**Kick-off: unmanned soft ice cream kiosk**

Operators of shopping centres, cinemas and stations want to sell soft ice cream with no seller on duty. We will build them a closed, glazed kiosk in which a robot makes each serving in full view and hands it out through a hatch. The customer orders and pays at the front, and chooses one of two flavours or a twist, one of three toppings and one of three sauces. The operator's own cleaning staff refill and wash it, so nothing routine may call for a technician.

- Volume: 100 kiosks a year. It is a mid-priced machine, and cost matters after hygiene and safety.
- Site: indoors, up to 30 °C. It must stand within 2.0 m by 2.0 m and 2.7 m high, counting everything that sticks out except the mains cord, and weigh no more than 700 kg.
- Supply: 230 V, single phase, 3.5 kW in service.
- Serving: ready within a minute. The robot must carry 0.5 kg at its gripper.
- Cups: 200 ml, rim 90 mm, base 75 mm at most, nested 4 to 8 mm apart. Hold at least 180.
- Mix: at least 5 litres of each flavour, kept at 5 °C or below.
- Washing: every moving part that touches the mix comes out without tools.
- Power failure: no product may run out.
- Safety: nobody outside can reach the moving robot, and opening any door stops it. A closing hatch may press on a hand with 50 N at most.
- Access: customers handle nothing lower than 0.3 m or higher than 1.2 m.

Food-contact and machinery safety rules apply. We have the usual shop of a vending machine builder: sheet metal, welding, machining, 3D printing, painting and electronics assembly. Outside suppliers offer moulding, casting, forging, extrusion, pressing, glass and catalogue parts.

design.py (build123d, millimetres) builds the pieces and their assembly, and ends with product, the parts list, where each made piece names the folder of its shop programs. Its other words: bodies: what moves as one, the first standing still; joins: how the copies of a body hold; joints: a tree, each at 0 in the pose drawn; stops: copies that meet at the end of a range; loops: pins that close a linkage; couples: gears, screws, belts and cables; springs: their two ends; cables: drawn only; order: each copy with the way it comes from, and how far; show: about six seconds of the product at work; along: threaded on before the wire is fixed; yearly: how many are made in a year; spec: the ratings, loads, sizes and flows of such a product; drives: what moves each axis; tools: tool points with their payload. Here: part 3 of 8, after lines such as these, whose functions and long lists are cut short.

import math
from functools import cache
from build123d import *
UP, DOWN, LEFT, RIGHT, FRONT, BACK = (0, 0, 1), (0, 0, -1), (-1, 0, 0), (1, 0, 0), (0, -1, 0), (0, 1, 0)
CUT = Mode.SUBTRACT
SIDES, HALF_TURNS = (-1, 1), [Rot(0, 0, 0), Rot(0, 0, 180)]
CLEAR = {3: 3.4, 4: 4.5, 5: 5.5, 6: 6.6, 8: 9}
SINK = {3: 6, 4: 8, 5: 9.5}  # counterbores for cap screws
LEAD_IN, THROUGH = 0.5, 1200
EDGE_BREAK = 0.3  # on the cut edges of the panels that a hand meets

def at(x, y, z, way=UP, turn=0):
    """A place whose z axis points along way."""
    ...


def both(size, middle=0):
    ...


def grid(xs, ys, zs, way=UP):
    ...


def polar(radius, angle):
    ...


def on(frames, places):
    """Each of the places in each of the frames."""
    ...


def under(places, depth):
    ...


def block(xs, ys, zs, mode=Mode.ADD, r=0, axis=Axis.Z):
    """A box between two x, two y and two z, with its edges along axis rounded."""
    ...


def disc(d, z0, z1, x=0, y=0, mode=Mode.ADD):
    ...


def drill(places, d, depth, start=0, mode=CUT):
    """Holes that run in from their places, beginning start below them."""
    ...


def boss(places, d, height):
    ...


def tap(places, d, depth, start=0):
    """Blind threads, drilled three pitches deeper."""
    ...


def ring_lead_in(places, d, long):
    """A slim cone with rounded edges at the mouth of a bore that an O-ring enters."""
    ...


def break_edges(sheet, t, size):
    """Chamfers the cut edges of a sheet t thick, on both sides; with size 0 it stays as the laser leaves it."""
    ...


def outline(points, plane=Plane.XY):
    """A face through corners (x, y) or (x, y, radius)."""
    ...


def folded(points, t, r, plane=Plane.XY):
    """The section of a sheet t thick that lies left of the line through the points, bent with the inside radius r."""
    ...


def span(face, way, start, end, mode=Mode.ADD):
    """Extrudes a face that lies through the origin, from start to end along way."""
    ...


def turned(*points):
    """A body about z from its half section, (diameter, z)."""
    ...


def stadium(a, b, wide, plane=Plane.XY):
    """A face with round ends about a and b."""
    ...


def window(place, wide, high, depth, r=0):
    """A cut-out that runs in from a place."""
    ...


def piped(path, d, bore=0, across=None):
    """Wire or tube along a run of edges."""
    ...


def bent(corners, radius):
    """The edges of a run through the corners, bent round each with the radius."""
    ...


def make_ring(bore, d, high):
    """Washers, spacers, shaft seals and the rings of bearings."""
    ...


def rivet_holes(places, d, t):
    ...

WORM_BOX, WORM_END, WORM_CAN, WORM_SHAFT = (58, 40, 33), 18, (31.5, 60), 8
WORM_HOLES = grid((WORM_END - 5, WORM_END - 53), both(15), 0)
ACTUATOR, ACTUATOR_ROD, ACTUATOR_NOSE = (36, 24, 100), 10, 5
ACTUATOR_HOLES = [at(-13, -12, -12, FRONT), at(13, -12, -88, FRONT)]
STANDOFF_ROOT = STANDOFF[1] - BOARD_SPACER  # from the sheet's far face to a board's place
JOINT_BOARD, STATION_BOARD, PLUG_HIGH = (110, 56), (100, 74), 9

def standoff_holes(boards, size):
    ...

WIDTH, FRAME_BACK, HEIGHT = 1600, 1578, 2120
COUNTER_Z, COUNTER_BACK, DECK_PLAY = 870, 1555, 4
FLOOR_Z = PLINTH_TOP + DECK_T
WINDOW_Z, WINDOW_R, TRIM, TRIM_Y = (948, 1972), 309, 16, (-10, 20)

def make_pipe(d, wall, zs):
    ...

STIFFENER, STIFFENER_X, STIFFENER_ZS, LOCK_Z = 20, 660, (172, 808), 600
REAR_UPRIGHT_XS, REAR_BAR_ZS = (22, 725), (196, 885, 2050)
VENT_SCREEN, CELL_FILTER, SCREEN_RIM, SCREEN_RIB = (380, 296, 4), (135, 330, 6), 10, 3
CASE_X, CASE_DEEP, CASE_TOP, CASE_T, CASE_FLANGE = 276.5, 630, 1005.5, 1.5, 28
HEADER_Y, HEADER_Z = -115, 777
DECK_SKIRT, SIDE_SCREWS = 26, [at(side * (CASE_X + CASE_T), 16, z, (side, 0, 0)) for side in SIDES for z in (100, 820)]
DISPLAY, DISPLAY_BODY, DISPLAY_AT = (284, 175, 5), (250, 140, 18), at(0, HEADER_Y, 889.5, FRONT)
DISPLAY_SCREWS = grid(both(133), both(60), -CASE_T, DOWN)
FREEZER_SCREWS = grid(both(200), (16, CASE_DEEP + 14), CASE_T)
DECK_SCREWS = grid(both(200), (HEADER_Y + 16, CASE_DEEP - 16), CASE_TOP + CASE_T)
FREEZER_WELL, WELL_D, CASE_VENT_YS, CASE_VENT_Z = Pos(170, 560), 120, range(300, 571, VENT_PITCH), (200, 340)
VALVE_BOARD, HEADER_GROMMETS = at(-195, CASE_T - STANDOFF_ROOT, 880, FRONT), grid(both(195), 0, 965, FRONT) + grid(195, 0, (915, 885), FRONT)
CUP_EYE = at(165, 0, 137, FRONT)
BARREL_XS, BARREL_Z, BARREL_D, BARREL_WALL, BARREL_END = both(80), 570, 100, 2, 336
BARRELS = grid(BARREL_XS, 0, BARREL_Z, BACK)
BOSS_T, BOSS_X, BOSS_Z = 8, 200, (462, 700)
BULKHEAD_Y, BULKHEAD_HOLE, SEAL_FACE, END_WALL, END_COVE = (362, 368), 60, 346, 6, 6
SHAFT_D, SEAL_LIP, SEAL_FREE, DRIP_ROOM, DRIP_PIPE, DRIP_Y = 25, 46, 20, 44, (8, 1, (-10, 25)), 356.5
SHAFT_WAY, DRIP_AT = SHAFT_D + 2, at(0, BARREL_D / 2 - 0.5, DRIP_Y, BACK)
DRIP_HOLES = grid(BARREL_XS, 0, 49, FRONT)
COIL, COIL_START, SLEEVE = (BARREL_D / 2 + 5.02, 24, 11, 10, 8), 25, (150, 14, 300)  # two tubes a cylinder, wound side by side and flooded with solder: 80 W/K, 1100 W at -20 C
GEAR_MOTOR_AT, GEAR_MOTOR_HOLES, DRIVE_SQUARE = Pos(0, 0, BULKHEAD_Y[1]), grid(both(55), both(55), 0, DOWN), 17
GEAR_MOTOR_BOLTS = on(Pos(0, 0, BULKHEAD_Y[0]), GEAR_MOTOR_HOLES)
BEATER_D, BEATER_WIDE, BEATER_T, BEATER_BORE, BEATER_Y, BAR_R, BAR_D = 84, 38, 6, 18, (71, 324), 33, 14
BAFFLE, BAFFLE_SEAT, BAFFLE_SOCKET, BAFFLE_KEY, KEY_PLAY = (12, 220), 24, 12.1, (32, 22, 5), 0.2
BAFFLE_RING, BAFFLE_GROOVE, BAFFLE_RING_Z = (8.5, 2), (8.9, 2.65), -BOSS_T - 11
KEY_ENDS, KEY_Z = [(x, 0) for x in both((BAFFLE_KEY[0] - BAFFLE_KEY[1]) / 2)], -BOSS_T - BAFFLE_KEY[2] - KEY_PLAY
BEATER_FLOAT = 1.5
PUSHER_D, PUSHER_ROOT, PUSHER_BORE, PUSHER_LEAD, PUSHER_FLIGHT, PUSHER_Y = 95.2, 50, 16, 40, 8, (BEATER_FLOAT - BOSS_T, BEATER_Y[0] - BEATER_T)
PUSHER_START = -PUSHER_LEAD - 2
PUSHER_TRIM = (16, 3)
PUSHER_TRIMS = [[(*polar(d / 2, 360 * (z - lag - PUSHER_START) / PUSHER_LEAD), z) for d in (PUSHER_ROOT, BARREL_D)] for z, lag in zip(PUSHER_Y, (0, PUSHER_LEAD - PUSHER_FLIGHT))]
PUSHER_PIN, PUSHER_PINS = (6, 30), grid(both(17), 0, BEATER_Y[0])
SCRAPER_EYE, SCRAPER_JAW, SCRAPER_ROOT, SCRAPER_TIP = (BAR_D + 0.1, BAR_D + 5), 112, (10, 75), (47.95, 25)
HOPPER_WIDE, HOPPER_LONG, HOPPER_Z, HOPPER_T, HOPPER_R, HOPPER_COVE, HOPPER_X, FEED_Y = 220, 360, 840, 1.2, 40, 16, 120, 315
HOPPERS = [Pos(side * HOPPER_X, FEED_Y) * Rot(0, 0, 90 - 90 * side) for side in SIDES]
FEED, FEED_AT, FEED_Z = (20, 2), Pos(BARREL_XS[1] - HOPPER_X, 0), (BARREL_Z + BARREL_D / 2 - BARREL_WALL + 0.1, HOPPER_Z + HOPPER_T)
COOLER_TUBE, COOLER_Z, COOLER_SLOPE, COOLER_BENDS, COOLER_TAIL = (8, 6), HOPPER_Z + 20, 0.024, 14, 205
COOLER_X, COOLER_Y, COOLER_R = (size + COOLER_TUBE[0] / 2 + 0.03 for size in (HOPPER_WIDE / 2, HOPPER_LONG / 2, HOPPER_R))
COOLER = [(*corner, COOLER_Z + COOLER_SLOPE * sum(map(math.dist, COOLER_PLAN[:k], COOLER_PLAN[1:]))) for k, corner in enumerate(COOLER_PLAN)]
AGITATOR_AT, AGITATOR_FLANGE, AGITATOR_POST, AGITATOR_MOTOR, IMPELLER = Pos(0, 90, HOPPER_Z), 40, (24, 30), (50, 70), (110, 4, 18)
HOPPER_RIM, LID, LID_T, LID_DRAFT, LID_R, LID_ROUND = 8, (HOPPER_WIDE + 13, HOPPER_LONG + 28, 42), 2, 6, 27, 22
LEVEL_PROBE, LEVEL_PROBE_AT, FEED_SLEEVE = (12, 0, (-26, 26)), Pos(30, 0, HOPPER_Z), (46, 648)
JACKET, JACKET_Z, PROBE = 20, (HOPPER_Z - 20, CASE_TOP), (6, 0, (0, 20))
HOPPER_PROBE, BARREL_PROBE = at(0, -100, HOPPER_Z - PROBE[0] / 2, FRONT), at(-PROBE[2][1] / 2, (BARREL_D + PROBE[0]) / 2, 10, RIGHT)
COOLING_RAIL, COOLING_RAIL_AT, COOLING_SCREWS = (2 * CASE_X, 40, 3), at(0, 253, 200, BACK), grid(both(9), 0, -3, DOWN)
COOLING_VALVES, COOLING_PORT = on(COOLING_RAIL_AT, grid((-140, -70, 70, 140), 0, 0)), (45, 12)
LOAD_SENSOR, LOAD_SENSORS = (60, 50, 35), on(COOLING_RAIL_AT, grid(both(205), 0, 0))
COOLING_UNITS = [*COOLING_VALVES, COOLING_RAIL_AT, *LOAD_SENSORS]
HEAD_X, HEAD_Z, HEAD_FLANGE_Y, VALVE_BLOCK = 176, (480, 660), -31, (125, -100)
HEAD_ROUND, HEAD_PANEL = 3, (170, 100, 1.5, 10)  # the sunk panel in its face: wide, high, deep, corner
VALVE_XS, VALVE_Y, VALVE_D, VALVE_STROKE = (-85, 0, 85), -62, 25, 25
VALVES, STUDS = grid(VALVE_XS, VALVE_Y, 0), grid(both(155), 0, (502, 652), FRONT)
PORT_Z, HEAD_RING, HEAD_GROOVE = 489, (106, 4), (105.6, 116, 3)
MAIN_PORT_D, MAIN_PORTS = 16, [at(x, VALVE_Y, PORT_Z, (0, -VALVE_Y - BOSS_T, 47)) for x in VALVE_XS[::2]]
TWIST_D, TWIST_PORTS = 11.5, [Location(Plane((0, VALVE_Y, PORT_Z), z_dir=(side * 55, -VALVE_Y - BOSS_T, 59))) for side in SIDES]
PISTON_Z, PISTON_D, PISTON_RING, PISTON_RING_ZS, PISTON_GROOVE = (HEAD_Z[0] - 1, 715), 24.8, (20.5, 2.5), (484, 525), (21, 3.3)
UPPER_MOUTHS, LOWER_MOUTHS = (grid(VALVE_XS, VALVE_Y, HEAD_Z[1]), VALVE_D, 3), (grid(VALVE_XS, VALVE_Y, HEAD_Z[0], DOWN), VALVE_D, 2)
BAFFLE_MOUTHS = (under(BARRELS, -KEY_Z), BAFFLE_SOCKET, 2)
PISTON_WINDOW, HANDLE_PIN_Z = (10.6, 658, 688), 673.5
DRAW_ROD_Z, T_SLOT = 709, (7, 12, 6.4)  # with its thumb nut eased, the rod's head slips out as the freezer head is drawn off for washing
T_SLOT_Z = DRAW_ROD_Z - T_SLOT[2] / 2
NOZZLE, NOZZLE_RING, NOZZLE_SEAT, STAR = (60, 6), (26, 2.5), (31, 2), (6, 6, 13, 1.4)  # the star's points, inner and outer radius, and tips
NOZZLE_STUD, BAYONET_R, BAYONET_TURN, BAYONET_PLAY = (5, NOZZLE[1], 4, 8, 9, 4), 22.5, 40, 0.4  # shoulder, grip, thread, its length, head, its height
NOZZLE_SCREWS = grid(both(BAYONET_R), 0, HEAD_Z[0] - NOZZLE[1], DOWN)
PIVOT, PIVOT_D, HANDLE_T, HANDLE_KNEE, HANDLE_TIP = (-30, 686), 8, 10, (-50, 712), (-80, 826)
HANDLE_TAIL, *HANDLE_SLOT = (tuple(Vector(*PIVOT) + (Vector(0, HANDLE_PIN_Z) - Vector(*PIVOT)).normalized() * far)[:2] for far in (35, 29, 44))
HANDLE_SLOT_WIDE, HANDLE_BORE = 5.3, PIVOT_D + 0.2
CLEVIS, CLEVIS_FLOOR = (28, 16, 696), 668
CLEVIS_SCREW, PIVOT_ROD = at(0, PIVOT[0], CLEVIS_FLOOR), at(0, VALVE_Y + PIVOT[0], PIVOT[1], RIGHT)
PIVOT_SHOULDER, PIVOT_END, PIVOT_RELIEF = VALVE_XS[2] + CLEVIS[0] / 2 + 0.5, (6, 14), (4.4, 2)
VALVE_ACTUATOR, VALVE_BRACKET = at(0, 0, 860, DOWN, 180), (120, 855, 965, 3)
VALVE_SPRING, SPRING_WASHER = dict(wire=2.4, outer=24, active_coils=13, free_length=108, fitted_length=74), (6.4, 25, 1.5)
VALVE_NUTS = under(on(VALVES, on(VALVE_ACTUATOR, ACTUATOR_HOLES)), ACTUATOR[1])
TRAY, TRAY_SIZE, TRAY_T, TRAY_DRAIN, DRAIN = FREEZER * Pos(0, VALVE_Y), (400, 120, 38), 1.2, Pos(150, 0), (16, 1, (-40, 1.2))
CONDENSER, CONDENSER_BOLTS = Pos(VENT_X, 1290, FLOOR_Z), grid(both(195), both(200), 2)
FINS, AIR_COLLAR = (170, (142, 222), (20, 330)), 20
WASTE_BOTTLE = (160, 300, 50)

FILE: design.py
@cache
def make_freezer_front():
    with BuildPart() as front:
        span(folded([(0, CASE_TOP), (0, 0), (CASE_FLANGE, 0)], CASE_T, CASE_T, Plane.YZ), RIGHT, *both(CASE_X - 3 * CASE_T))
        span(folded([(-CASE_X, CASE_FLANGE), (-CASE_X, 0), (CASE_X, 0), (CASE_X, CASE_FLANGE)], CASE_T, CASE_T), UP, 3 * CASE_T, CASE_TOP)
        rivet_holes(under(SIDE_SCREWS, CASE_T), 4, CASE_T)
        drill(BARRELS, BARREL_D + 0.4, CASE_T, -CASE_T)
        drill(STUDS, 12, CASE_T)
        drill(FREEZER_SCREWS, CLEAR[5], CASE_T)
        standoff_holes(VALVE_BOARD, STATION_BOARD)
        drill(HEADER_GROMMETS, GROMMET, CASE_T)
        drill(CUP_EYE, PHOTOCELL[0] + 0.5, CASE_T)
        drill(DRIP_HOLES, 11, CASE_T)
    return front.part


@cache
def make_freezer_side():
    with BuildPart() as side:
        span(outline([(0, 0), (CASE_DEEP, 0), (CASE_DEEP, CASE_TOP), (HEADER_Y, CASE_TOP), (HEADER_Y, HEADER_Z, 2 * CASE_T), (0, HEADER_Z, 1)], Plane.YZ), RIGHT, 0, CASE_T)
        for y in CASE_VENT_YS:
            span(stadium(*((y, z) for z in CASE_VENT_Z), 8, Plane.YZ), RIGHT, 0, CASE_T, CUT)
        drill(on(Pos(-CASE_X, 0), SIDE_SCREWS[2:]), CLEAR[4], CASE_T)
    return side.part


@cache
def make_freezer_deck():
    x, y, z = CASE_X + 3 * CASE_T, HEADER_Y - 2 * CASE_T, CASE_TOP + CASE_T
    with BuildPart() as top:
        span(folded([(x, z - DECK_SKIRT), (x, z), (-x, z), (-x, z - DECK_SKIRT)], CASE_T, CASE_T, Plane.XZ), BACK, HEADER_Y + CASE_T, CASE_DEEP)
        span(folded([(0, z), (y, z), (y, z - DECK_SKIRT)], CASE_T, CASE_T, Plane.YZ), RIGHT, *both(CASE_X))
        for hopper in HOPPERS:
            window(hopper * Pos(0, 0, z), HOPPER_WIDE + 0.1, HOPPER_LONG + 0.1, CASE_T, HOPPER_R + 0.05)
        drill(DECK_SCREWS, CLEAR[5], CASE_T)
    return top.part


@cache
def make_freezer_back():
    y, z = CASE_DEEP - CASE_T, CASE_TOP - CASE_T
    with BuildPart() as back:
        span(folded([(CASE_DEEP - CASE_FLANGE, z), (y, z), (y, 0), (y + CASE_FLANGE, 0)], CASE_T, CASE_T, Plane.YZ), RIGHT, *both(CASE_X - 0.5))
        drill(FREEZER_SCREWS, CLEAR[5], CASE_T)
        rivet_holes(under(DECK_SCREWS, CASE_T), 4, CASE_T)
    return back.part


@cache
def make_header():
    with BuildPart() as header:
        span(folded([(HEADER_Y + CASE_FLANGE, CASE_TOP), (HEADER_Y, CASE_TOP), (HEADER_Y, HEADER_Z), (-0.5, HEADER_Z)], CASE_T, CASE_T, Plane.YZ), RIGHT, *both(CASE_X - 0.5))
        rivet_holes(under(DECK_SCREWS, CASE_T), 4, CASE_T)
        window(DISPLAY_AT, DISPLAY_BODY[0] + 1, DISPLAY_BODY[1] + 1, CASE_T, 2)
        drill(on(DISPLAY_AT, DISPLAY_SCREWS), CLEAR[3], CASE_T)
        for x in VALVE_XS:
            span(stadium((x, VALVE_Y), (x, 0), 8), UP, HEADER_Z, HEADER_Z + CASE_T, CUT)
    return header.part


@cache
def make_display():
    with BuildPart() as display:
        block(both(DISPLAY[0] / 2), both(DISPLAY[1] / 2), (0, DISPLAY[2]), r=3)
        block(both(DISPLAY_BODY[0] / 2), both(DISPLAY_BODY[1] / 2), (-DISPLAY_BODY[2], 0), r=3)
        drill(DISPLAY_SCREWS, 3, 4.2, CASE_T)
    return display.part


@cache
def make_valve_bracket():
    half, low, high, t = VALVE_BRACKET
    y = VALVE_Y + ACTUATOR[1] / 2
    with BuildPart() as bracket:
        span(folded([(0, high), (y, high), (y, low), (0, low)], t, t, Plane.YZ), RIGHT, *both(half))
        rivet_holes(VALVE_NUTS, 4, t)
    return bracket.part


@cache
def make_boss_plate():
    with BuildPart() as plate:
        block(both(BOSS_X), (-BOSS_T, 0), BOSS_Z, r=30, axis=Axis.Y)
        drill(BARRELS, BARREL_D + 0.2, BOSS_T)
        drill(STUDS, 8, BOSS_T, -BOSS_T)
    return plate.part


@cache
def make_bulkhead():
    with BuildPart() as plate:
        block(both(CASE_X), BULKHEAD_Y, both(70, BARREL_Z))
        drill(on(BARRELS, GEAR_MOTOR_AT), BULKHEAD_HOLE, 6)
        drill(on(BARRELS, GEAR_MOTOR_BOLTS), CLEAR[6], 6)
        for side in SIDES:
            block((side * 165, side * 250), BULKHEAD_Y, both(45, BARREL_Z), CUT, r=15, axis=Axis.Y)
    return plate.part


@cache
def make_barrel():
    with BuildPart() as barrel:
        add(make_pipe(BARREL_D, BARREL_WALL, (-BOSS_T, BARREL_END)))
        drill(at(0, -BARREL_D / 2, FEED_Y, FRONT), FEED[0] + 0.25, 10)
    return barrel.part


@cache
def make_barrel_end():
    face, spigot, back = SEAL_FACE, BULKHEAD_HOLE - 0.3, SEAL_FACE + END_WALL
    bore = BARREL_D - 2 * BARREL_WALL
    with BuildPart() as end:
        turned((SHAFT_WAY + 6, face), (bore, face), (bore, BARREL_END), (BARREL_D, BARREL_END), (BARREL_D, BULKHEAD_Y[0]), (spigot, BULKHEAD_Y[0]),
               (spigot, BULKHEAD_Y[1] - 1), (spigot - 1, BULKHEAD_Y[1] - 0.5), (DRIP_ROOM, BULKHEAD_Y[1] - 0.5), (DRIP_ROOM, back), (SHAFT_WAY, back), (SHAFT_WAY, face + 3))
        fillet(end.edges().filter_by(GeomType.CIRCLE).filter_by(lambda edge: abs(2 * edge.radius - bore) < 0.01).sort_by(Axis.Z)[-1], END_COVE)
        drill(DRIP_AT, DRIP_PIPE[0] + 0.1, (BARREL_D - SHAFT_WAY) / 2, -1)
    return end.part


@cache
def make_insulation_shell():
    """Cut back at its front corners, where the suction lines leave."""
    d, notch, end = SLEEVE
    with BuildPart() as shell:
        add(make_pipe(d, d / 2 - COIL[0] - COIL[3] / 2 + 0.1, (CASE_T + 0.5, end)))
        block(both(d), (0, d), (0, end), CUT)
        for side in SIDES:
            block((side * (COIL[0] - COIL[3]), side * d), both(d), (0, notch), CUT)
        drill(HALF_TURNS[1] * BARREL_PROBE, 4, d / 2, -d / 2)  # for the probe's lead
    return shell.part


@cache
def make_gear_motor():
    with BuildPart() as unit:
        block((-62, 85), (-62, 75), (0, 92), r=8)
        drill(at(50, 75, 46, FRONT), 68, 6, mode=Mode.ADD)
        drill(at(50, 81, 46, FRONT), 140, 184, mode=Mode.ADD)
        drill(at(50, 265, 46, FRONT), 146, 50, mode=Mode.ADD)
        block((20, 80), (110, 200), (110, 150), r=5)  # terminal box
        drill(GEAR_MOTOR_HOLES, 6, 14)
        disc(45.1, 0, 88.2, mode=CUT)
        disc(70.4, 29.9, 60.1, mode=CUT)
    return unit.part


@cache
def make_gear_motor_output():
    with BuildPart() as output:
        disc(45, 4, 88)
        disc(70, 30, 60)
        block(both(DRIVE_SQUARE / 2 + 0.08), both(DRIVE_SQUARE / 2 + 0.08), (4, 40), CUT)
    return output.part


@cache
def make_beater_shaft():
    d, start, shoulder = SHAFT_D, BEATER_Y[1], BULKHEAD_Y[1] + 4
    with BuildPart() as shaft:
        turned((0, shoulder), (d - 2, shoulder), (d - 2, shoulder + 24), (d - 10, shoulder + 28), (0, shoulder + 28))
        block(both(DRIVE_SQUARE / 2), both(DRIVE_SQUARE / 2), (shoulder, shoulder + 28), Mode.INTERSECT, r=2)
        turned((0, start), (BEATER_BORE - 0.1, start), (BEATER_BORE - 0.1, start + BEATER_T), (d, start + BEATER_T), (d, shoulder - 3), (d - 2, shoulder), (0, shoulder))
    return shaft.part


@cache
def make_beater_seal():
    """A rubber bellows, 20 long when free: it is squeezed to 17.5 at rest (25 N) and to 16 while the beater runs (40 N). Drawn as fitted, its lip 0.5 into the face."""
    bore, hub, lip, seat = SHAFT_D - 0.6, SHAFT_D + 10, 3, BEATER_Y[1] + BEATER_T
    long = SEAL_FACE - seat + BEATER_FLOAT + 0.5
    outside = ((hub, 0), (hub, 3), (SEAL_LIP, 7), (SEAL_LIP - 6, 11), (SEAL_LIP, 12), (SEAL_LIP, long))
    inside = ((SEAL_LIP - 2 * lip, long), (SEAL_LIP - 12, 11), (SEAL_LIP - 6, 7), (hub - 3, 5), (bore, 5))
    with BuildPart() as seal:
        turned(*((d, seat + z) for d, z in ((bore, 0), *outside, *inside)))
    return seal.part


@cache
def make_beater_disc():
    with BuildPart() as plate:
        span(stadium(*((x, 0) for x in both((BEATER_D - BEATER_WIDE) / 2)), BEATER_WIDE), UP, 0, BEATER_T)
        Hole(BEATER_BORE / 2, THROUGH)
        drill(PUSHER_PINS, PUSHER_PIN[0] - 0.03, BEATER_Y[0])
    return plate.part


@cache
def make_scraper():
    def eye(k, angle):
        return Vector(BAR_R, 0) + Vector(*polar(SCRAPER_EYE[k] / 2, angle))

    jaw, (back, front), (reach, lead) = SCRAPER_JAW, SCRAPER_ROOT, SCRAPER_TIP
    with BuildPart() as blade:
        with BuildSketch(Plane.XY.offset(BEATER_Y[0] + 0.5)):
            with BuildLine():
                for k, a, b in ((0, -jaw, jaw), (1, -jaw, back), (1, front, jaw)):
                    ThreePointArc(eye(k, a), eye(k, (a + b) / 2), eye(k, b))
                for angle in both(jaw):
                    Line(eye(0, angle), eye(1, angle))
                Polyline(eye(1, back), polar(reach, lead), polar(reach - 0.5, lead + 0.5), eye(1, front))
            make_face()
        extrude(amount=BEATER_Y[1] - BEATER_Y[0] - 1)
    return blade.part


@cache
def make_pusher():
    (start, end), wide = PUSHER_Y, PUSHER_LEAD - PUSHER_FLIGHT
    section = outline([(PUSHER_ROOT / 2, 0), (BARREL_D / 2, 0), (BARREL_D / 2, wide), (PUSHER_ROOT / 2, wide)], Plane.XZ)
    groove = Solid.sweep(section, Wire([Edge.make_helix(PUSHER_LEAD, PUSHER_LEAD, PUSHER_ROOT / 2)]), is_frenet=True)
    with BuildPart() as pusher:
        disc(PUSHER_D, start, end)
        for z in range(PUSHER_START, end, PUSHER_LEAD):
            add(Pos(0, 0, z) * groove, mode=CUT)
        for root, rim in PUSHER_TRIMS:
            span(stadium(root[:2], rim[:2], PUSHER_TRIM[0]), UP, *both(PUSHER_TRIM[1], root[2]), CUT)
        Hole(PUSHER_BORE / 2, THROUGH)
        drill(PUSHER_PINS, PUSHER_PIN[0] + 0.2, PUSHER_PIN[1] + 2)
    return pusher.part


@cache
def make_baffle_rod():
    (d, tip), (core, wide), root = BAFFLE, BAFFLE_GROOVE, -BOSS_T - BAFFLE_SEAT
    low, high = both(wide / 2, BAFFLE_RING_Z)
    with BuildPart() as rod:
        turned((0, root), (d - 2, root), (d, root + 1), (d, low), (core, low), (core, high), (d, high), (d, tip - 2), (d - 4, tip), (0, tip))
    return rod.part


@cache
def make_baffle_key():
    """Welded to the rod all round on both faces, and ground flush."""
    with BuildPart() as key:
        span(stadium(*KEY_ENDS, BAFFLE_KEY[1]), UP, KEY_Z, KEY_Z + BAFFLE_KEY[2])
        Hole(BAFFLE_SOCKET / 2, THROUGH)
    return key.part


def cooling_body(tube):
    """A brass body with two tapped holes under it and a solder end each way."""
    reach, high = COOLING_PORT
    block(both(14), both(18), (0, 2 * high), r=2)
    drill(at(0, reach, high, BACK), tube, 2 * reach, mode=Mode.ADD)
    drill(COOLING_SCREWS, 4, 7, COOLING_RAIL[2])


@cache
def make_cooling_valve():
    with BuildPart() as valve:
        cooling_body(8)
        disc(14, 24, 30)
        block(both(16), (-16, 28), (30, 66), r=5)  # coil
    return valve.part


@cache
def make_pressure_regulator():
    with BuildPart() as regulator:
        cooling_body(12)
        turned((0, 24), (26, 24), (26, 74), (20, 80), (0, 80))
    return regulator.part


@cache
def make_load_sensor():
    wide, long, high = LOAD_SENSOR
    with BuildPart() as sensor:
        block(both(wide / 2), both(long / 2), (0, high), r=3)
        drill(COOLING_SCREWS, 4, 7, COOLING_RAIL[2])
    return sensor.part


@cache
def make_cooling_rail():
    long, wide, t = COOLING_RAIL
    with BuildPart() as rail:
        with Locations(COOLING_RAIL_AT):
            block(both(long / 2), both(wide / 2), (-t, 0))
        drill(on(COOLING_UNITS, COOLING_SCREWS), CLEAR[4], t)
    return rail.part


def hopper_form(grow, above=0):
    """A hopper's outside, grown all round and carried on above its rim."""
    with BuildPart() as form:
        block(both(HOPPER_WIDE / 2 + grow), both(HOPPER_LONG / 2 + grow), (HOPPER_Z - grow, CASE_TOP + CASE_T + HOPPER_RIM + above), r=HOPPER_R + grow)
        fillet(form.edges().group_by(Axis.Z)[0], HOPPER_COVE + grow)
    return form.part


@cache
def make_hopper():
    outside, inside = hopper_form(0), hopper_form(-HOPPER_T, 1)
    with BuildPart() as hopper:
        add(outside)
        add(inside, mode=CUT)
        drill(FEED_AT * Pos(0, 0, FEED_Z[1]), FEED[0] + 0.2, HOPPER_T)
        drill(LEVEL_PROBE_AT, LEVEL_PROBE[0] + 0.2, HOPPER_T, -HOPPER_T)
        drill(AGITATOR_AT, AGITATOR_FLANGE + 0.2, HOPPER_T, -HOPPER_T)
    return hopper.part


@cache
def make_agitator():
    """Its closed post is welded flush into the hopper's floor; magnets inside the post turn the impeller."""
    (post, high), (can, long) = AGITATOR_POST, AGITATOR_MOTOR
    with BuildPart() as unit:
        turned((0, -long), (can, -long), (can, -JACKET), (post, -JACKET), (post, -3), (can, -3), (can, 0), (AGITATOR_FLANGE, 0), (AGITATOR_FLANGE, HOPPER_T),
               (post + 4, HOPPER_T), (post, HOPPER_T + 2), (post, high - 2), (post - 4, high), (0, high))
    return unit.part


@cache
def make_impeller():
    """It hangs on the post, and lifts off for washing."""
    (post, high), (across, thick, blade) = AGITATOR_POST, IMPELLER
    with BuildPart() as impeller:
        disc(post + 12, 4, high + 5)
        span(stadium(*((0, y) for y in both((across - thick) / 2)), thick), UP, 4, 4 + blade)
        disc(post + 0.4, 0, high, mode=CUT)
    return impeller.part


@cache
def make_hopper_cooler():
    with BuildPart() as cooler:
        piped(bent(COOLER, COOLER_R), *COOLER_TUBE)
    return cooler.part


@cache
def make_hopper_jacket():
    """Foam up to the deck; what runs between the coil's turns is left off"""
    hopper, d, ends = hopper_form(0), COOLER_TUBE[0], (COOLER[0], COOLER[-1])
    with BuildPart() as jacket:
        block((-HOPPER_X, HOPPER_WIDE / 2 + JACKET), both(HOPPER_LONG / 2 + JACKET), JACKET_Z)
        add(hopper, mode=CUT)
        block(both(COOLER_X + d / 2 + 0.1), both(COOLER_Y + d / 2 + 0.1), (ends[0][2] - d, ends[1][2] + d), CUT, r=COOLER_R)
        disc(*FEED_SLEEVE, JACKET_Z[0], FEED_AT.position.X)
        drill(LEVEL_PROBE_AT, LEVEL_PROBE[0], JACKET)
        drill(AGITATOR_AT, AGITATOR_POST[0], JACKET)
        drill(AGITATOR_AT, AGITATOR_MOTOR[0], 3)
        drill(FEED_AT * Pos(0, 0, HOPPER_Z), FEED[0], HOPPER_Z)
        drill([at(*end, FRONT) for end in ends], d + 4, COOLER_TAIL - COOLER_Y + COOLER_R)
        block(both(PROBE[0] / 2 + 0.5), (HOPPER_PROBE.position.Y, -COOLER_TAIL), (HOPPER_Z - PROBE[0] - 0.5, HOPPER_Z), CUT)
    return jacket.part


@cache
def make_air_tube():
    """Meters mix through its side hole, and air through its top, into the cylinder; the hopper is filled to below its top."""
    d, seat = FEED[0] - 2 * FEED[1] - 0.4, FEED_Z[1]
    with BuildPart() as pipe:
        turned((10, seat - 20), (d - 1, seat - 20), (d, seat - 19.5), (d, seat), (FEED[0] + 4, seat), (FEED[0] + 4, seat + 4), (d, seat + 4), (d, seat + 90), (10, seat + 90))
        drill(at(d / 2, 0, seat + 9, RIGHT), 3.5, d / 2)
    return pipe.part


def lid_dome(grow, below=0):
    """The room under a hopper's lid, grown all round and carried on below its rim."""
    (wide, long, high), slope = LID, math.tan(math.radians(LID_DRAFT))
    out = grow + below * slope
    with BuildPart() as dome:
        with BuildSketch(Plane.XY.offset(-below)):
            RectangleRounded(wide + 2 * out, long + 2 * out, LID_R + out)
        extrude(amount=below + high + grow, taper=LID_DRAFT)
        fillet(dome.edges().group_by(Axis.Z)[-1], LID_ROUND + grow)
    return dome.part


@cache
def make_hopper_lid():
    outside, inside = lid_dome(LID_T), lid_dome(0, 1)
    with BuildPart() as lid:
        add(outside)
        add(inside, mode=CUT)
        Hole(CLEAR[5] / 2, THROUGH)
    return lid.part


@cache
def make_lid_knob():
    with BuildPart() as knob:
        turned((0, 0), (14, 0), (12, 14), (30, 18), (30, 23), (24, 26), (0, 26))
        drill(at(0, 0, 0, DOWN), 5, 12)
    return knob.part


@cache
def make_freezer_head(lead_ins=True):
    low, high = HEAD_Z
    with BuildPart() as head:
        block(both(HEAD_X), (HEAD_FLANGE_Y, -BOSS_T), (low, high + 12), r=22, axis=Axis.Y)
        block(both(VALVE_BLOCK[0]), (VALVE_BLOCK[1], HEAD_FLANGE_Y), (low, high), r=10, axis=Axis.Y)
        fillet(head.faces().sort_by(Axis.Y)[0].edges(), HEAD_ROUND)
        window(at(0, VALVE_BLOCK[1], BARREL_Z, FRONT), *HEAD_PANEL)
        drill(STUDS, CLEAR[8], -HEAD_FLANGE_Y, HEAD_FLANGE_Y)
        drill(on(VALVES, Pos(0, 0, high)), VALVE_D, high - low)
        tap(on(VALVES, NOZZLE_SCREWS), 4, NOZZLE_STUD[3] + 2, NOZZLE[1])
        tap(on(VALVES, CLEVIS_SCREW), 5, 14, CLEVIS_FLOOR - high)
        drill(MAIN_PORTS, MAIN_PORT_D, 90, -90)
        drill(TWIST_PORTS, TWIST_D, 115, -115)
        for barrel in BARRELS:
            span(barrel * stadium(*KEY_ENDS, BAFFLE_KEY[1] + 2 * KEY_PLAY), BACK, KEY_Z, -BOSS_T, CUT)
        drill(BARRELS, BAFFLE_SOCKET, BAFFLE_SEAT + 1, BOSS_T)
        with Locations(*on(BARRELS, Pos(0, 0, -BOSS_T - HEAD_GROOVE[2]))):
            add(make_ring(*HEAD_GROOVE), mode=CUT)
        if lead_ins:
            for mouths in (UPPER_MOUTHS, LOWER_MOUTHS, BAFFLE_MOUTHS):
                ring_lead_in(*mouths)
    return head.part


@cache
def make_nozzle():
    (d, t), (points, inner, outer, tip), face = NOZZLE, STAR, HEAD_Z[0]
    with BuildPart() as nozzle:
        disc(d, face - t, face)
        disc(NOZZLE_SEAT[0], face - NOZZLE_SEAT[1], face, mode=CUT)
        span(outline([(*polar(outer if k % 2 else inner, 180 * k / points), tip * (k % 2)) for k in range(2 * points)]), UP, face - t, face, CUT)
        with BuildSketch(Plane.XY.offset(face - t)):
            for start in (0, 180):
                SlotArc(Edge.make_circle(BAYONET_R, start_angle=start, end_angle=start + BAYONET_TURN), NOZZLE_STUD[0] + BAYONET_PLAY)
            with PolarLocations(BAYONET_R, 2, BAYONET_TURN):
                Circle(NOZZLE_STUD[4] / 2 + BAYONET_PLAY)
        extrude(amount=t, mode=CUT)
    return nozzle.part

@cache
def make_valve_spring():
    with BuildPart() as spring:
        disc(VALVE_SPRING["outer"], 0, VALVE_SPRING["fitted_length"])
        Hole(VALVE_SPRING["outer"] / 2 - VALVE_SPRING["wire"], THROUGH)
    return spring.part


@cache
def make_piston():
    low, high = PISTON_Z
    with BuildPart() as piston:
        disc(PISTON_D, low, high)
        chamfer(piston.edges().filter_by(GeomType.CIRCLE), LEAD_IN)
        with Locations(*grid(0, 0, [z - PISTON_GROOVE[1] / 2 for z in PISTON_RING_ZS])):
            add(make_ring(PISTON_GROOVE[0], VALVE_D, PISTON_GROOVE[1]), mode=CUT)
        span(stadium((0, PISTON_WINDOW[1]), (0, PISTON_WINDOW[2]), PISTON_WINDOW[0], Plane.XZ), BACK, *both(VALVE_D), CUT)
        span(stadium((0, DRAW_ROD_Z - 2), (0, high + 5), T_SLOT[0], Plane.XZ), BACK, *both(VALVE_D), CUT)
        span(stadium(*((x, T_SLOT_Z) for x in both(T_SLOT[1] / 2)), T_SLOT[2], Plane.XZ), BACK, *both(VALVE_D), CUT)
        drill(at(VALVE_D, 0, HANDLE_PIN_Z, RIGHT), 5, 2 * VALVE_D)
    return piston.part


@cache
def make_clevis():
    wide, deep, top = CLEVIS
    with BuildPart() as clevis:
        block(both(wide / 2), both(deep / 2, PIVOT[0]), (HEAD_Z[1], top))
        block(both(HANDLE_T / 2 + 0.3), both(deep, PIVOT[0]), (CLEVIS_FLOOR, top), CUT)
        drill(at(wide / 2, *PIVOT, RIGHT), PIVOT_D + 0.1, wide)
        drill(CLEVIS_SCREW, CLEAR[5], CLEVIS_FLOOR - HEAD_Z[1])
    return clevis.part


@cache
def make_pivot_rod():
    (d, long), (neck, wide), z = PIVOT_END, PIVOT_RELIEF, PIVOT_SHOULDER
    end = [(PIVOT_D, z - 0.3), (PIVOT_D - 0.6, z), (neck, z), (neck, z + wide), (d, z + wide), (d, z + long - 0.7), (d - 1.4, z + long), (0, z + long)]
    with BuildPart() as rod:
        turned(*((across, -along) for across, along in end[::-1]), *end)
    return rod.part


@cache
def make_handle():
    with BuildPart() as handle:
        for a, b, wide in ((PIVOT, HANDLE_TAIL, 14), (PIVOT, HANDLE_KNEE, 18), (HANDLE_KNEE, HANDLE_TIP, 20)):
            span(stadium(a, b, wide, Plane.YZ), RIGHT, *both(HANDLE_T / 2))
        span(stadium(*HANDLE_SLOT, HANDLE_SLOT_WIDE, Plane.YZ), RIGHT, *both(HANDLE_T / 2), CUT)
        drill(at(HANDLE_T / 2, *PIVOT, RIGHT), HANDLE_BORE, HANDLE_T)
    return handle.part


@cache
def make_hand_nut(d):
    with BuildPart() as nut:
        turned((d, 0), (2 * d, 0), (2 * d, 1.3 * d), (4 * d, 1.3 * d), (4 * d, 2.3 * d), (d, 2.3 * d))
    return nut.part


@cache
def make_drip_tray():
    long, wide, high = TRAY_SIZE
    with BuildPart() as tray:
        span(folded([(-wide / 2, high), (-wide / 2, 0), (wide / 2, 0), (wide / 2, high)], TRAY_T, TRAY_T, Plane.YZ), RIGHT, *both(long / 2))
        drill(TRAY_DRAIN, DRAIN[0] + 0.2, TRAY_T, -TRAY_T)
    return tray.part


@cache
def make_tray_end():
    long, wide, high = TRAY_SIZE
    with BuildPart() as end:
        span(outline([(-wide / 2, high), (-wide / 2, 0, 2 * TRAY_T), (wide / 2, 0, 2 * TRAY_T), (wide / 2, high)], Plane.YZ), RIGHT, long / 2, long / 2 + TRAY_T)
    return end.part


@cache
def make_grate():
    long, half, top = TRAY_SIZE[0] - 4, TRAY_SIZE[1] / 2 - 3, TRAY_SIZE[2] - 6
    with BuildPart() as grate:
        span(folded([(half, TRAY_T), (half, top), (-half, top), (-half, TRAY_T)], TRAY_T, TRAY_T, Plane.YZ), RIGHT, *both(long / 2))
        for x in range(-180, 181, 20):
            span(stadium((x, 18 - half), (x, half - 18), 10), UP, top - TRAY_T, top, CUT)
    return grate.part


@cache
def make_condensing_unit():
    """420 x 460 x 330; its fan draws from the base and blows through the condenser to the rear; one piece, with its fan at rest"""
    half, ys, zs = FINS
    with BuildPart() as unit:
        span(folded([(-210, 0), (-178, 0), (-178, zs[0] - 2), (178, zs[0] - 2), (178, 0), (210, 0)], 2, 1, Plane.XZ), BACK, *both(230))
        drill(CONDENSER_BOLTS, 8.5, 2)
        block(both(half), ys, zs)  # condenser
        boss(at(0, ys[0], 175, FRONT), 265, 28)  # fan ring
        boss(at(0, ys[0], 175, FRONT), 76, 72)
        block(both(117.5), (-122, 58), (zs[0], 256), r=85)  # compressor
        block(both(31), (-148, -100), (144, 200), r=4, axis=Axis.Y)  # terminal box
        for side, z, d in ((1, 80, 6.4), (-1, 140, 9.5)):  # liquid and suction tubes
            boss(at(0, -32, z, (side, 0, 0)), d, 204)
            boss(at(side * 197, -24, z, FRONT), d + 1, 206)
    return unit.part


@cache
def make_air_collar():
    """Foam round the condenser's face that meets the door's screen, so that no warm air comes back."""
    (half, ys, zs), door = FINS, FRAME_BACK - CONDENSER.position.Y
    with BuildPart() as collar:
        block(both(half + AIR_COLLAR), (ys[1] - AIR_COLLAR, door - VENT_SCREEN[2]), (zs[0], zs[1] + AIR_COLLAR))
        block(both(half), (0, door), zs, CUT)
        block(both(2 * half), (door - STIFFENER - 1, door), (0, REAR_BAR_ZS[0] + STIFFENER / 2 + 1 - FLOOR_Z), CUT)
    return collar.part


@cache
def make_bottle(d, high, neck):
    with BuildPart() as bottle:
        turned((0, 0), (d - 10, 0), (d, 5), (d, high - 60), (neck, high - 25), (neck, high), (neck - 4, high), (neck - 4, high - 26), (d - 3, high - 61), (d - 3, 5.5), (d - 11, 1.5), (0, 1.5))
    return bottle.part


@cache
def make_waste_cap():
    """It lies in the bottle's neck, with a way for the drain hose and a probe that finds the bottle full."""
    neck = WASTE_BOTTLE[2]
    with BuildPart() as cap:
        turned((21, -10), (neck - 5, -10), (neck - 5, 0), (neck + 4, 0), (neck + 4, 8), (21, 8))
        disc(6, -80, -10, 16.5)
    return cap.part


# ---------------------------------------------------------------- hatch: a box with a door to the customer and a shutter to the arm
HATCH_AT, HATCH_X, HATCH_Y, HATCH_TOP, HATCH_T = (-446, 156), 141, 87.5, 480, 2
HATCH = Pos(*HATCH_AT, COUNTER_Z)
HATCH_OPENING, HATCH_SILL, HATCH_FOOT = (255, 337), 115, 22
HATCH_SIDES = on(HATCH, HALF_TURNS)
HATCH_SCREWS = grid(both(HATCH_X + 14), both(60), HATCH_T)
HATCH_FRAME, TUNNEL_T, TUNNEL_R = (316, 406, 18, 35, 8), 1.5, 3  # wide, high, thick, corner, edge
HATCH_MOUTH = at(HATCH_AT[0], TRIM_Y[0], COUNTER_Z + HATCH_SILL + HATCH_OPENING[1] / 2, FRONT)
TUNNEL_DEEP = HATCH_AT[1] - HATCH_Y - HATCH_T - TRIM_Y[0]
# Both panels sink into the base, each on a rack
GUIDE, GUIDE_WALL, GUIDE_FOOT, PANEL_T, PANEL_FOOT, PANEL_STROKE = 12, 1.5, -330, 8, 50, 366
PANEL_Y, PANEL_Z = HATCH_Y - GUIDE / 2, (PANEL_FOOT + HATCH_TOP) / 2
GUIDES = [HATCH * Rot(0, 0, turn) * Pos(HATCH_X, y) * Rot(0, 0, 90) for turn in (0, 180) for y in both(PANEL_Y)]
STOP_PIN = at(GUIDE / 2, GUIDE / 2, PANEL_FOOT - PANEL_STROKE - 2, LEFT)
PANELS = [HATCH * Pos(0, 0, PANEL_Z) * Rot(turn, 0, 0) for turn in (180, 0)]
MODULE, PINION_TEETH, BACKLASH, RACK_GAPS, RACK_X, RACK_WIDE = 2, 18, 0.2, 34, (112, 128), 10
PINION_R, RACK_Y = MODULE * PINION_TEETH / 2, PANEL_Y - PANEL_T / 2 - RACK_WIDE
PANEL_SCREWS = grid(121.5, RACK_Y, (-180, -60, 60, 180), FRONT)
PINION_Z, BRACKET_Y = PANEL_Z - 31 * math.pi * MODULE, 52
HATCH_MOTORS = [at(RACK_X[0] - PINION_R, side * BRACKET_Y, PINION_Z, (0, side, 0)) for side in SIDES]
PINION_FACE = (RACK_Y - BRACKET_Y, RACK_Y - BRACKET_Y + RACK_WIDE - 0.5)
# Each pinion is gripped between oiled bronze by a disc spring at 450 N, and slips at 0.9 Nm, which is 50 N at the rack
# So a panel of 14 N shuts with 36 N at most and, with or without power, is pushed open with 36 N or lifted out with 64 N.
CLUTCH_D, CLUTCH_BARREL, CLUTCH_FLATS, CLUTCH_PITCH, CLUTCH_T, CLUTCH_PLAY = 24, 12, 11, 1, 1, 0.2
CLUTCH_Z, PINION_WEB, PINION_RECESS = (5, PINION_FACE[0] - CLUTCH_T), PINION_FACE[0] + 3.5, 26
DISC_SPRING, CLUTCH_NUT = (25, 12.2, 0.7, 1.25), (CLUTCH_BARREL, 15, 3.5)  # DIN 2093 C 25 as fitted; free, it is 1.6 high
CLUTCH_SCREW = at(WORM_SHAFT / 2 - 1 + 8, 0, 10, RIGHT)
SEAT, SEAT_SCREWS, PHOTOCELL = (90, 10, 76), grid(both(24), 0, HATCH_SILL + 3), (12, 34, 1)
SEAT_NUTS = under(SEAT_SCREWS, 3 + HATCH_T)
# A safety switch sees a steel flag on each panel only while that is shut; a safety edge hangs over the door
FLAG, FLAG_X, FLAG_Z, FLAG_SCREWS = (60, 16, 1.5), -90, 62, grid(both(24), 0, 1.5)
FLAG_SEATS = grid(FLAG_X, PANEL_Y - PANEL_T / 2, both(FLAG_Z - PANEL_Z), FRONT)
FLAGS = [panel * seat for panel, seat in zip(PANELS, FLAG_SEATS)]
HATCH_SWITCHES = [at(FLAG_X, side * (BRACKET_Y + HATCH_T), FLAG_Z + 13, (0, side, 0), 90 + 90 * side) for side in SIDES]
SAFETY_EDGE, EDGE_LEAD = (245, 20, 20), at(115, -HATCH_OPENING[1] / 2, 10 - TUNNEL_DEEP, BACK)
# With the roof unscrewed, both panels are pulled up out of their guides for washing, and their pinions slip; what drips past them falls into a pan
ROOF_LUG, DRIP_PAN, DRIP_PAN_AT = (30, 12, 12), (325, 176, 40), Pos(HATCH_AT[0] + 10, HATCH_AT[1], FLOOR_Z)
ROOF_LUGS = on(HATCH_SIDES, at(HATCH_X - ROOF_LUG[1] / 2, 0, HATCH_TOP - ROOF_LUG[2] / 2, UP, 90))
HATCH_ROOF_SCREWS = grid(both(HATCH_X - ROOF_LUG[1] / 2), 0, HATCH_TOP + HATCH_T)


@cache
def make_hatch_side():
    with BuildPart() as side:
        span(folded([(HATCH_X, HATCH_TOP), (HATCH_X, 0), (HATCH_X + HATCH_FOOT, 0)], HATCH_T, HATCH_T, Plane.XZ), BACK, *both(HATCH_Y + HATCH_T))
        drill(HATCH_SCREWS, CLEAR[4], HATCH_T)
    return side.part


@cache
def make_hatch_end():
    with BuildPart() as end:
        block(both(HATCH_X), (HATCH_Y, HATCH_Y + HATCH_T), (0, HATCH_TOP))
        window(at(0, HATCH_Y, HATCH_SILL + HATCH_OPENING[1] / 2, FRONT), *HATCH_OPENING, HATCH_T, TUNNEL_R)
    return end.part


@cache
def make_hatch_roof():
    with BuildPart() as roof:
        block(both(HATCH_X + HATCH_T), both(HATCH_Y + HATCH_T), (HATCH_TOP, HATCH_TOP + HATCH_T), r=1)
        drill(HATCH_ROOF_SCREWS, CLEAR[5], HATCH_T)
    return roof.part


@cache
def make_roof_lug():
    with BuildPart() as lug:
        Box(*ROOF_LUG)
        Hole(2, THROUGH)
    return lug.part


@cache
def make_flag():
    long, wide, t = FLAG
    with BuildPart() as flag:
        block(both(long / 2), both(wide / 2), (0, t), r=3)
        drill(FLAG_SCREWS, CLEAR[3], t)
    return flag.part


@cache
def make_safety_edge():
    long, wide, high = SAFETY_EDGE
    with BuildPart() as edge:
        span(outline([(-wide / 2, 0), (wide / 2, 0), (wide / 2, high, 8), (-wide / 2, high, 8)], Plane.YZ), RIGHT, *both(long / 2))
    return edge.part


@cache
def make_drip_pan():
    long, wide, high = DRIP_PAN
    with BuildPart() as pan:
        block(both(long / 2), both(wide / 2), (0, high), r=20)
        window(Pos(0, 0, high), long - 4, wide - 4, high - 2, 18)
    return pan.part


@cache
def make_hatch_floor():
    zs = (HATCH_SILL - HATCH_T, HATCH_SILL)
    with BuildPart() as floor:
        block(both(HATCH_X), both(HATCH_Y - GUIDE - 0.5), zs)
        for side in SIDES:
            block((RACK_X[0] - MODULE - 2, HATCH_X), (side * (RACK_Y - 4), side * HATCH_Y), zs, CUT)
            block(both(FLAG[0] / 2 + 2, FLAG_X), (side * (PANEL_Y - PANEL_T), side * HATCH_Y), zs, CUT)
        drill(SEAT_SCREWS, CLEAR[4], 5)
        Hole(PHOTOCELL[0] / 2 + 1, THROUGH)
    return floor.part


@cache
def make_guide():
    with BuildPart() as guide:
        block(both(GUIDE / 2), (0, GUIDE), (GUIDE_FOOT, HATCH_TOP))
        block(both(GUIDE / 2 - GUIDE_WALL), (GUIDE_WALL, GUIDE), (GUIDE_FOOT, HATCH_TOP), CUT)
        drill(STOP_PIN, 3.97, GUIDE, -GUIDE)
    return guide.part


@cache
def make_hatch_panel():
    with BuildPart() as panel:
        block(both(HATCH_X - GUIDE_WALL - 0.5), both(PANEL_T / 2, PANEL_Y), both(HATCH_TOP - PANEL_Z), r=2, axis=Axis.Y)
        drill(PANEL_SCREWS, 3, PANEL_T, RACK_WIDE)
        drill(on(FLAG_SEATS, FLAG_SCREWS), 3, PANEL_T, FLAG[2])
    return panel.part


@cache
def make_rack():
    pitch, slope, (line, back) = math.pi * MODULE, math.tan(math.radians(20)), RACK_X
    flanks = [(line + deep, k * pitch + side * (pitch / 4 + BACKLASH / 2 - deep * slope))
              for k in range(-RACK_GAPS, RACK_GAPS + 1) for side, deep in ((-1, -MODULE), (-1, 1.25 * MODULE), (1, 1.25 * MODULE), (1, -MODULE))]
    end = HATCH_TOP - PANEL_Z - 1
    with BuildPart() as rack:
        span(outline([(back, flanks[0][1]), *flanks, (back, flanks[-1][1])], Plane.XZ), BACK, RACK_Y, RACK_Y + RACK_WIDE)
        block((0, back), (RACK_Y, RACK_Y + RACK_WIDE), both(end), Mode.INTERSECT)  # the teeth run out through both ends
        drill(PANEL_SCREWS, CLEAR[3], RACK_WIDE)
    return rack.part


@cache
def make_pinion():
    base, root, tip = PINION_R * math.cos(math.radians(20)), PINION_R - 1.25 * MODULE, PINION_R + MODULE

    def half_tooth(radius):
        angles = [math.acos(base / r) for r in (PINION_R, radius)]
        return math.degrees((math.pi * MODULE / 4 - BACKLASH / 2) / PINION_R + math.tan(angles[0]) - angles[0] - math.tan(angles[1]) + angles[1])

    edges, step = [], 360 / PINION_TEETH
    for middle in (k * step for k in range(PINION_TEETH)):
        rise, fall = ([polar(r, middle + side * half_tooth(r)) for r in (base, PINION_R + 0.2 * MODULE, tip)] for side in SIDES)
        feet = [polar(root, middle + angle) for angle in (-half_tooth(base) - 0.8, half_tooth(base) + 0.8, step - half_tooth(base) - 0.8)]
        edges += [Edge.make_line(feet[0], rise[0]), Edge.make_three_point_arc(*rise), Edge.make_three_point_arc(rise[2], polar(tip, middle), fall[2]),
                  Edge.make_three_point_arc(*fall[::-1]), Edge.make_line(fall[0], feet[1]), Edge.make_three_point_arc(feet[1], polar(root, middle + step / 2), feet[2])]
    with BuildPart() as pinion:
        span(Face(Wire(edges)), UP, *PINION_FACE)
        disc(PINION_RECESS, PINION_WEB, PINION_FACE[1], mode=CUT)
        Hole(CLUTCH_BARREL / 2 + 0.05, THROUGH)
    return pinion.part


@cache
def make_clutch_hub():
    (back, shoulder), end, bore = CLUTCH_Z, PINION_FACE[1], WORM_SHAFT + 0.02
    with BuildPart() as hub:
        turned((bore, back + LEAD_IN), (bore + 2 * LEAD_IN, back), (CLUTCH_D, back), (CLUTCH_D, shoulder), (CLUTCH_BARREL, shoulder),
               (CLUTCH_BARREL, end - LEAD_IN), (CLUTCH_BARREL - 3 * LEAD_IN, end), (bore, end))
        for side in SIDES:
            block(both(CLUTCH_BARREL), (side * CLUTCH_FLATS / 2, side * CLUTCH_BARREL), (PINION_WEB - LEAD_IN, end), CUT)
        drill(CLUTCH_SCREW, 4, CLUTCH_D / 2, -1)
    return hub.part


@cache
def make_clutch_plate():
    """The hub's flats drive it, so that nothing slips against the spring or its nut."""
    with BuildPart() as plate:
        with BuildSketch(Plane.XY.offset(PINION_WEB)):
            Circle(CLUTCH_D / 2 + 0.5)
            with BuildSketch(mode=CUT):
                Circle((CLUTCH_BARREL + CLUTCH_PLAY) / 2)
                Rectangle(CLUTCH_D, CLUTCH_FLATS + CLUTCH_PLAY, mode=Mode.INTERSECT)
        extrude(amount=CLUTCH_T)
    return plate.part


@cache
def make_disc_spring():
    d, bore, t, high = DISC_SPRING
    with BuildPart() as spring:
        turned((d, 0), (d, t), (bore + 1, high), (bore, high), (bore, high - t), (d - 1, 0))
    return spring.part


@cache
def make_drive_bracket():
    y, top = BRACKET_Y + HATCH_T, HATCH_SILL - HATCH_T
    with BuildPart() as bracket:
        span(folded([(y, 44), (y, top), (-y, top), (-y, 44)], HATCH_T, HATCH_T, Plane.YZ), RIGHT, -112, 118)
        rivet_holes(on(HATCH_SWITCHES, SWITCH_NUTS), 4, HATCH_T)
        drill(on(HATCH_MOTORS, WORM_HOLES), CLEAR[4], HATCH_T, -HATCH_T)
        drill(HATCH_MOTORS, 14, HATCH_T, -HATCH_T)
        rivet_holes(SEAT_NUTS, 4, HATCH_T)
        drill(at(0, 0, top), PHOTOCELL[0] + 2, HATCH_T)
    return bracket.part


@cache
def make_cup_seat():
    d, high, recess = SEAT
    with BuildPart() as seat:
        turned((PHOTOCELL[0], HATCH_SILL), (d, HATCH_SILL), (d, HATCH_SILL + high + 2), (recess + 10, HATCH_SILL + high + 2), (recess, HATCH_SILL + high), (PHOTOCELL[0], HATCH_SILL + high))
        drill(SEAT_SCREWS, CLEAR[4], 3)
        drill(SEAT_SCREWS, SINK[4], high, -high)
    return seat.part


@cache
def make_tunnel_half(edge=EDGE_BREAK):
    x, y = HATCH_OPENING[0] / 2 + TUNNEL_T, HATCH_OPENING[1] / 2 + TUNNEL_T
    with BuildPart() as half:
        span(folded([(-x, 0), (-x, -y), (x, -y), (x, 0)], TUNNEL_T, TUNNEL_R), UP, -TUNNEL_DEEP, HATCH_FRAME[2])
        drill(EDGE_LEAD, 6, TUNNEL_T)  # the safety edge's lead above, a drain below
        break_edges(half, TUNNEL_T, edge)
    return half.part


@cache
def make_hatch_frame():
    wide, high, thick, corner, edge = HATCH_FRAME
    with BuildPart() as frame:
        block(both(wide / 2), both(high / 2), (0, thick), r=corner)
        fillet(frame.edges().group_by(Axis.Z)[-1], edge)
        window(Pos(0, 0, thick), *(size + 2 * TUNNEL_T + 0.2 for size in HATCH_OPENING), thick, TUNNEL_R + TUNNEL_T + 0.1)
    return frame.part


# ---------------------------------------------------------------- cup magazines
CUP_STAND, STAND_X, STAND_Y, STAND_TOP, STAND_T = Pos(-460, 637, COUNTER_Z), (-240, 65), 217, 228, 2
STAND_WALL_XS, STAND_SCREWS = (STAND_X[0], -72), grid((-200, 30), both(STAND_Y + 14), STAND_T)
DROPPERS, CUP_TUBE, CUP_WAY = grid(0, (-140, 0, 140), STAND_TOP), (100, 3, (16, 588)), 92
# Ledges carry the lowest rim; as the slide is drawn back they let it go, and wedges catch the next and push it off
DROPPER, SLIDE, SLIDE_PLAY, SLIDE_STROKE, SLIDE_BACK, LEDGE_GAP = (130, 26), (112, 12), 0.7, 40, (-80, -66), 84
# Each tube is cemented into a clear flange, and four screws hold flange and dropper to the stand
TUBE_SOCKET, TUBE_FLANGE = CUP_TUBE[0] + 0.3, (DROPPER[0], 138, 10)
DROPPER_TOP = DROPPER[1] + TUBE_FLANGE[2]
DROPPER_SCREWS = grid(both(53), both(60.5), DROPPER_TOP)
LEDGE, WEDGE = (12, 3), [(21, 6.2), (37, 6.2), (45, 1.5), (62, 1.5), (62, 9), (33, 9), (21, 6.8)]  # for rims 3 high, nested 4 to 8 apart
DROPPER_BORE = 95  # wider than the tube's bore, so that no rim finds a step
CUP_ACTUATOR = at(SLIDE_BACK[0] - SLIDE_STROKE - ACTUATOR_NOSE, 0, ACTUATOR[1] / 2, RIGHT, 180)
SLIDE_SCREW = at(SLIDE_BACK[1] - 7.6, 0, ACTUATOR[1] / 2, RIGHT)
CUP_BOARD, STAND_GROMMET = at(-180, 70, STAND_TOP - STANDOFF_ROOT, DOWN), at(-200, -70, STAND_TOP)
STAND_NUTS = on(DROPPERS, under(DROPPER_SCREWS, DROPPER_TOP) + under(on(CUP_ACTUATOR, ACTUATOR_HOLES), ACTUATOR[1]))


@cache
def make_cup_stand():
    y, foot = STAND_Y, STAND_Y + 24
    with BuildPart() as stand:
        span(folded([(foot, STAND_T), (y + STAND_T, STAND_T), (y + STAND_T, STAND_TOP), (-y - STAND_T, STAND_TOP), (-y - STAND_T, STAND_T), (-foot, STAND_T)], STAND_T, STAND_T, Plane.YZ), RIGHT, *STAND_X)
        drill(STAND_SCREWS, CLEAR[4], STAND_T)
        drill(DROPPERS, DROPPER_BORE + 2, STAND_T)
        rivet_holes(STAND_NUTS, 4, STAND_T)
        standoff_holes(CUP_BOARD, STATION_BOARD)
        drill(STAND_GROMMET, GROMMET, STAND_T)
    return stand.part


@cache
def make_stand_wall():
    with BuildPart() as wall:
        span(outline([(-STAND_Y, 0), (STAND_Y, 0), (STAND_Y, STAND_TOP - STAND_T, 3), (-STAND_Y, STAND_TOP - STAND_T, 3)], Plane.YZ), RIGHT, 0, STAND_T)
    return wall.part


@cache
def make_dropper():
    side, high = DROPPER
    with BuildPart() as body:
        block(both(side / 2), both(side / 2), (0, high), r=4)
        block(both(side), both(SLIDE[0] / 2 + SLIDE_PLAY), (0, SLIDE[1] + SLIDE_PLAY + 0.3), CUT)
        Hole(DROPPER_BORE / 2, THROUGH)
        disc(TUBE_SOCKET, CUP_TUBE[2][0], high, mode=CUT)
        drill(DROPPER_SCREWS, CLEAR[4], DROPPER_TOP)
    return body.part


@cache
def make_tube_flange():
    wide, long, t = TUBE_FLANGE
    with BuildPart() as flange:
        block(both(wide / 2), both(long / 2), (DROPPER[1], DROPPER_TOP), r=4)
        Hole(TUBE_SOCKET / 2, THROUGH)
        drill(DROPPER_SCREWS, CLEAR[4], t)
    return flange.part


@cache
def make_cup_slide():
    (wide, high), end = SLIDE, max(WEDGE)[0]
    with BuildPart() as slide:
        block(SLIDE_BACK, both(wide / 2), (0.3, ACTUATOR[1] - 2), r=3)
        for side in SIDES:
            rail = [(CUP_WAY / 2, 0.3), (wide / 2, 0.3), (wide / 2, high + 0.3), (DROPPER_BORE / 2, high + 0.3), (CUP_WAY / 2, max(WEDGE)[1])]
            span(outline([(side * y, z) for y, z in rail], Plane.YZ), RIGHT, SLIDE_BACK[1] - 4, end)
            ys = sorted((side * LEDGE_GAP / 2, side * CUP_WAY / 2))
            block(both(LEDGE[0] / 2), ys, (0.3, LEDGE[1]))
            span(outline(WEDGE, Plane.XZ), BACK, *ys)
        drill(SLIDE_SCREW, CLEAR[6], 10)
        drill(SLIDE_SCREW, 18.6, 8, -8)
    return slide.part


# ---------------------------------------------------------------- toppings: three canisters on a hanging shelf; sizes count from the augers' axis
TOPPING, CANISTERS = Pos(438, 275, 1785), grid(0, (-145, 0, 145), 0)
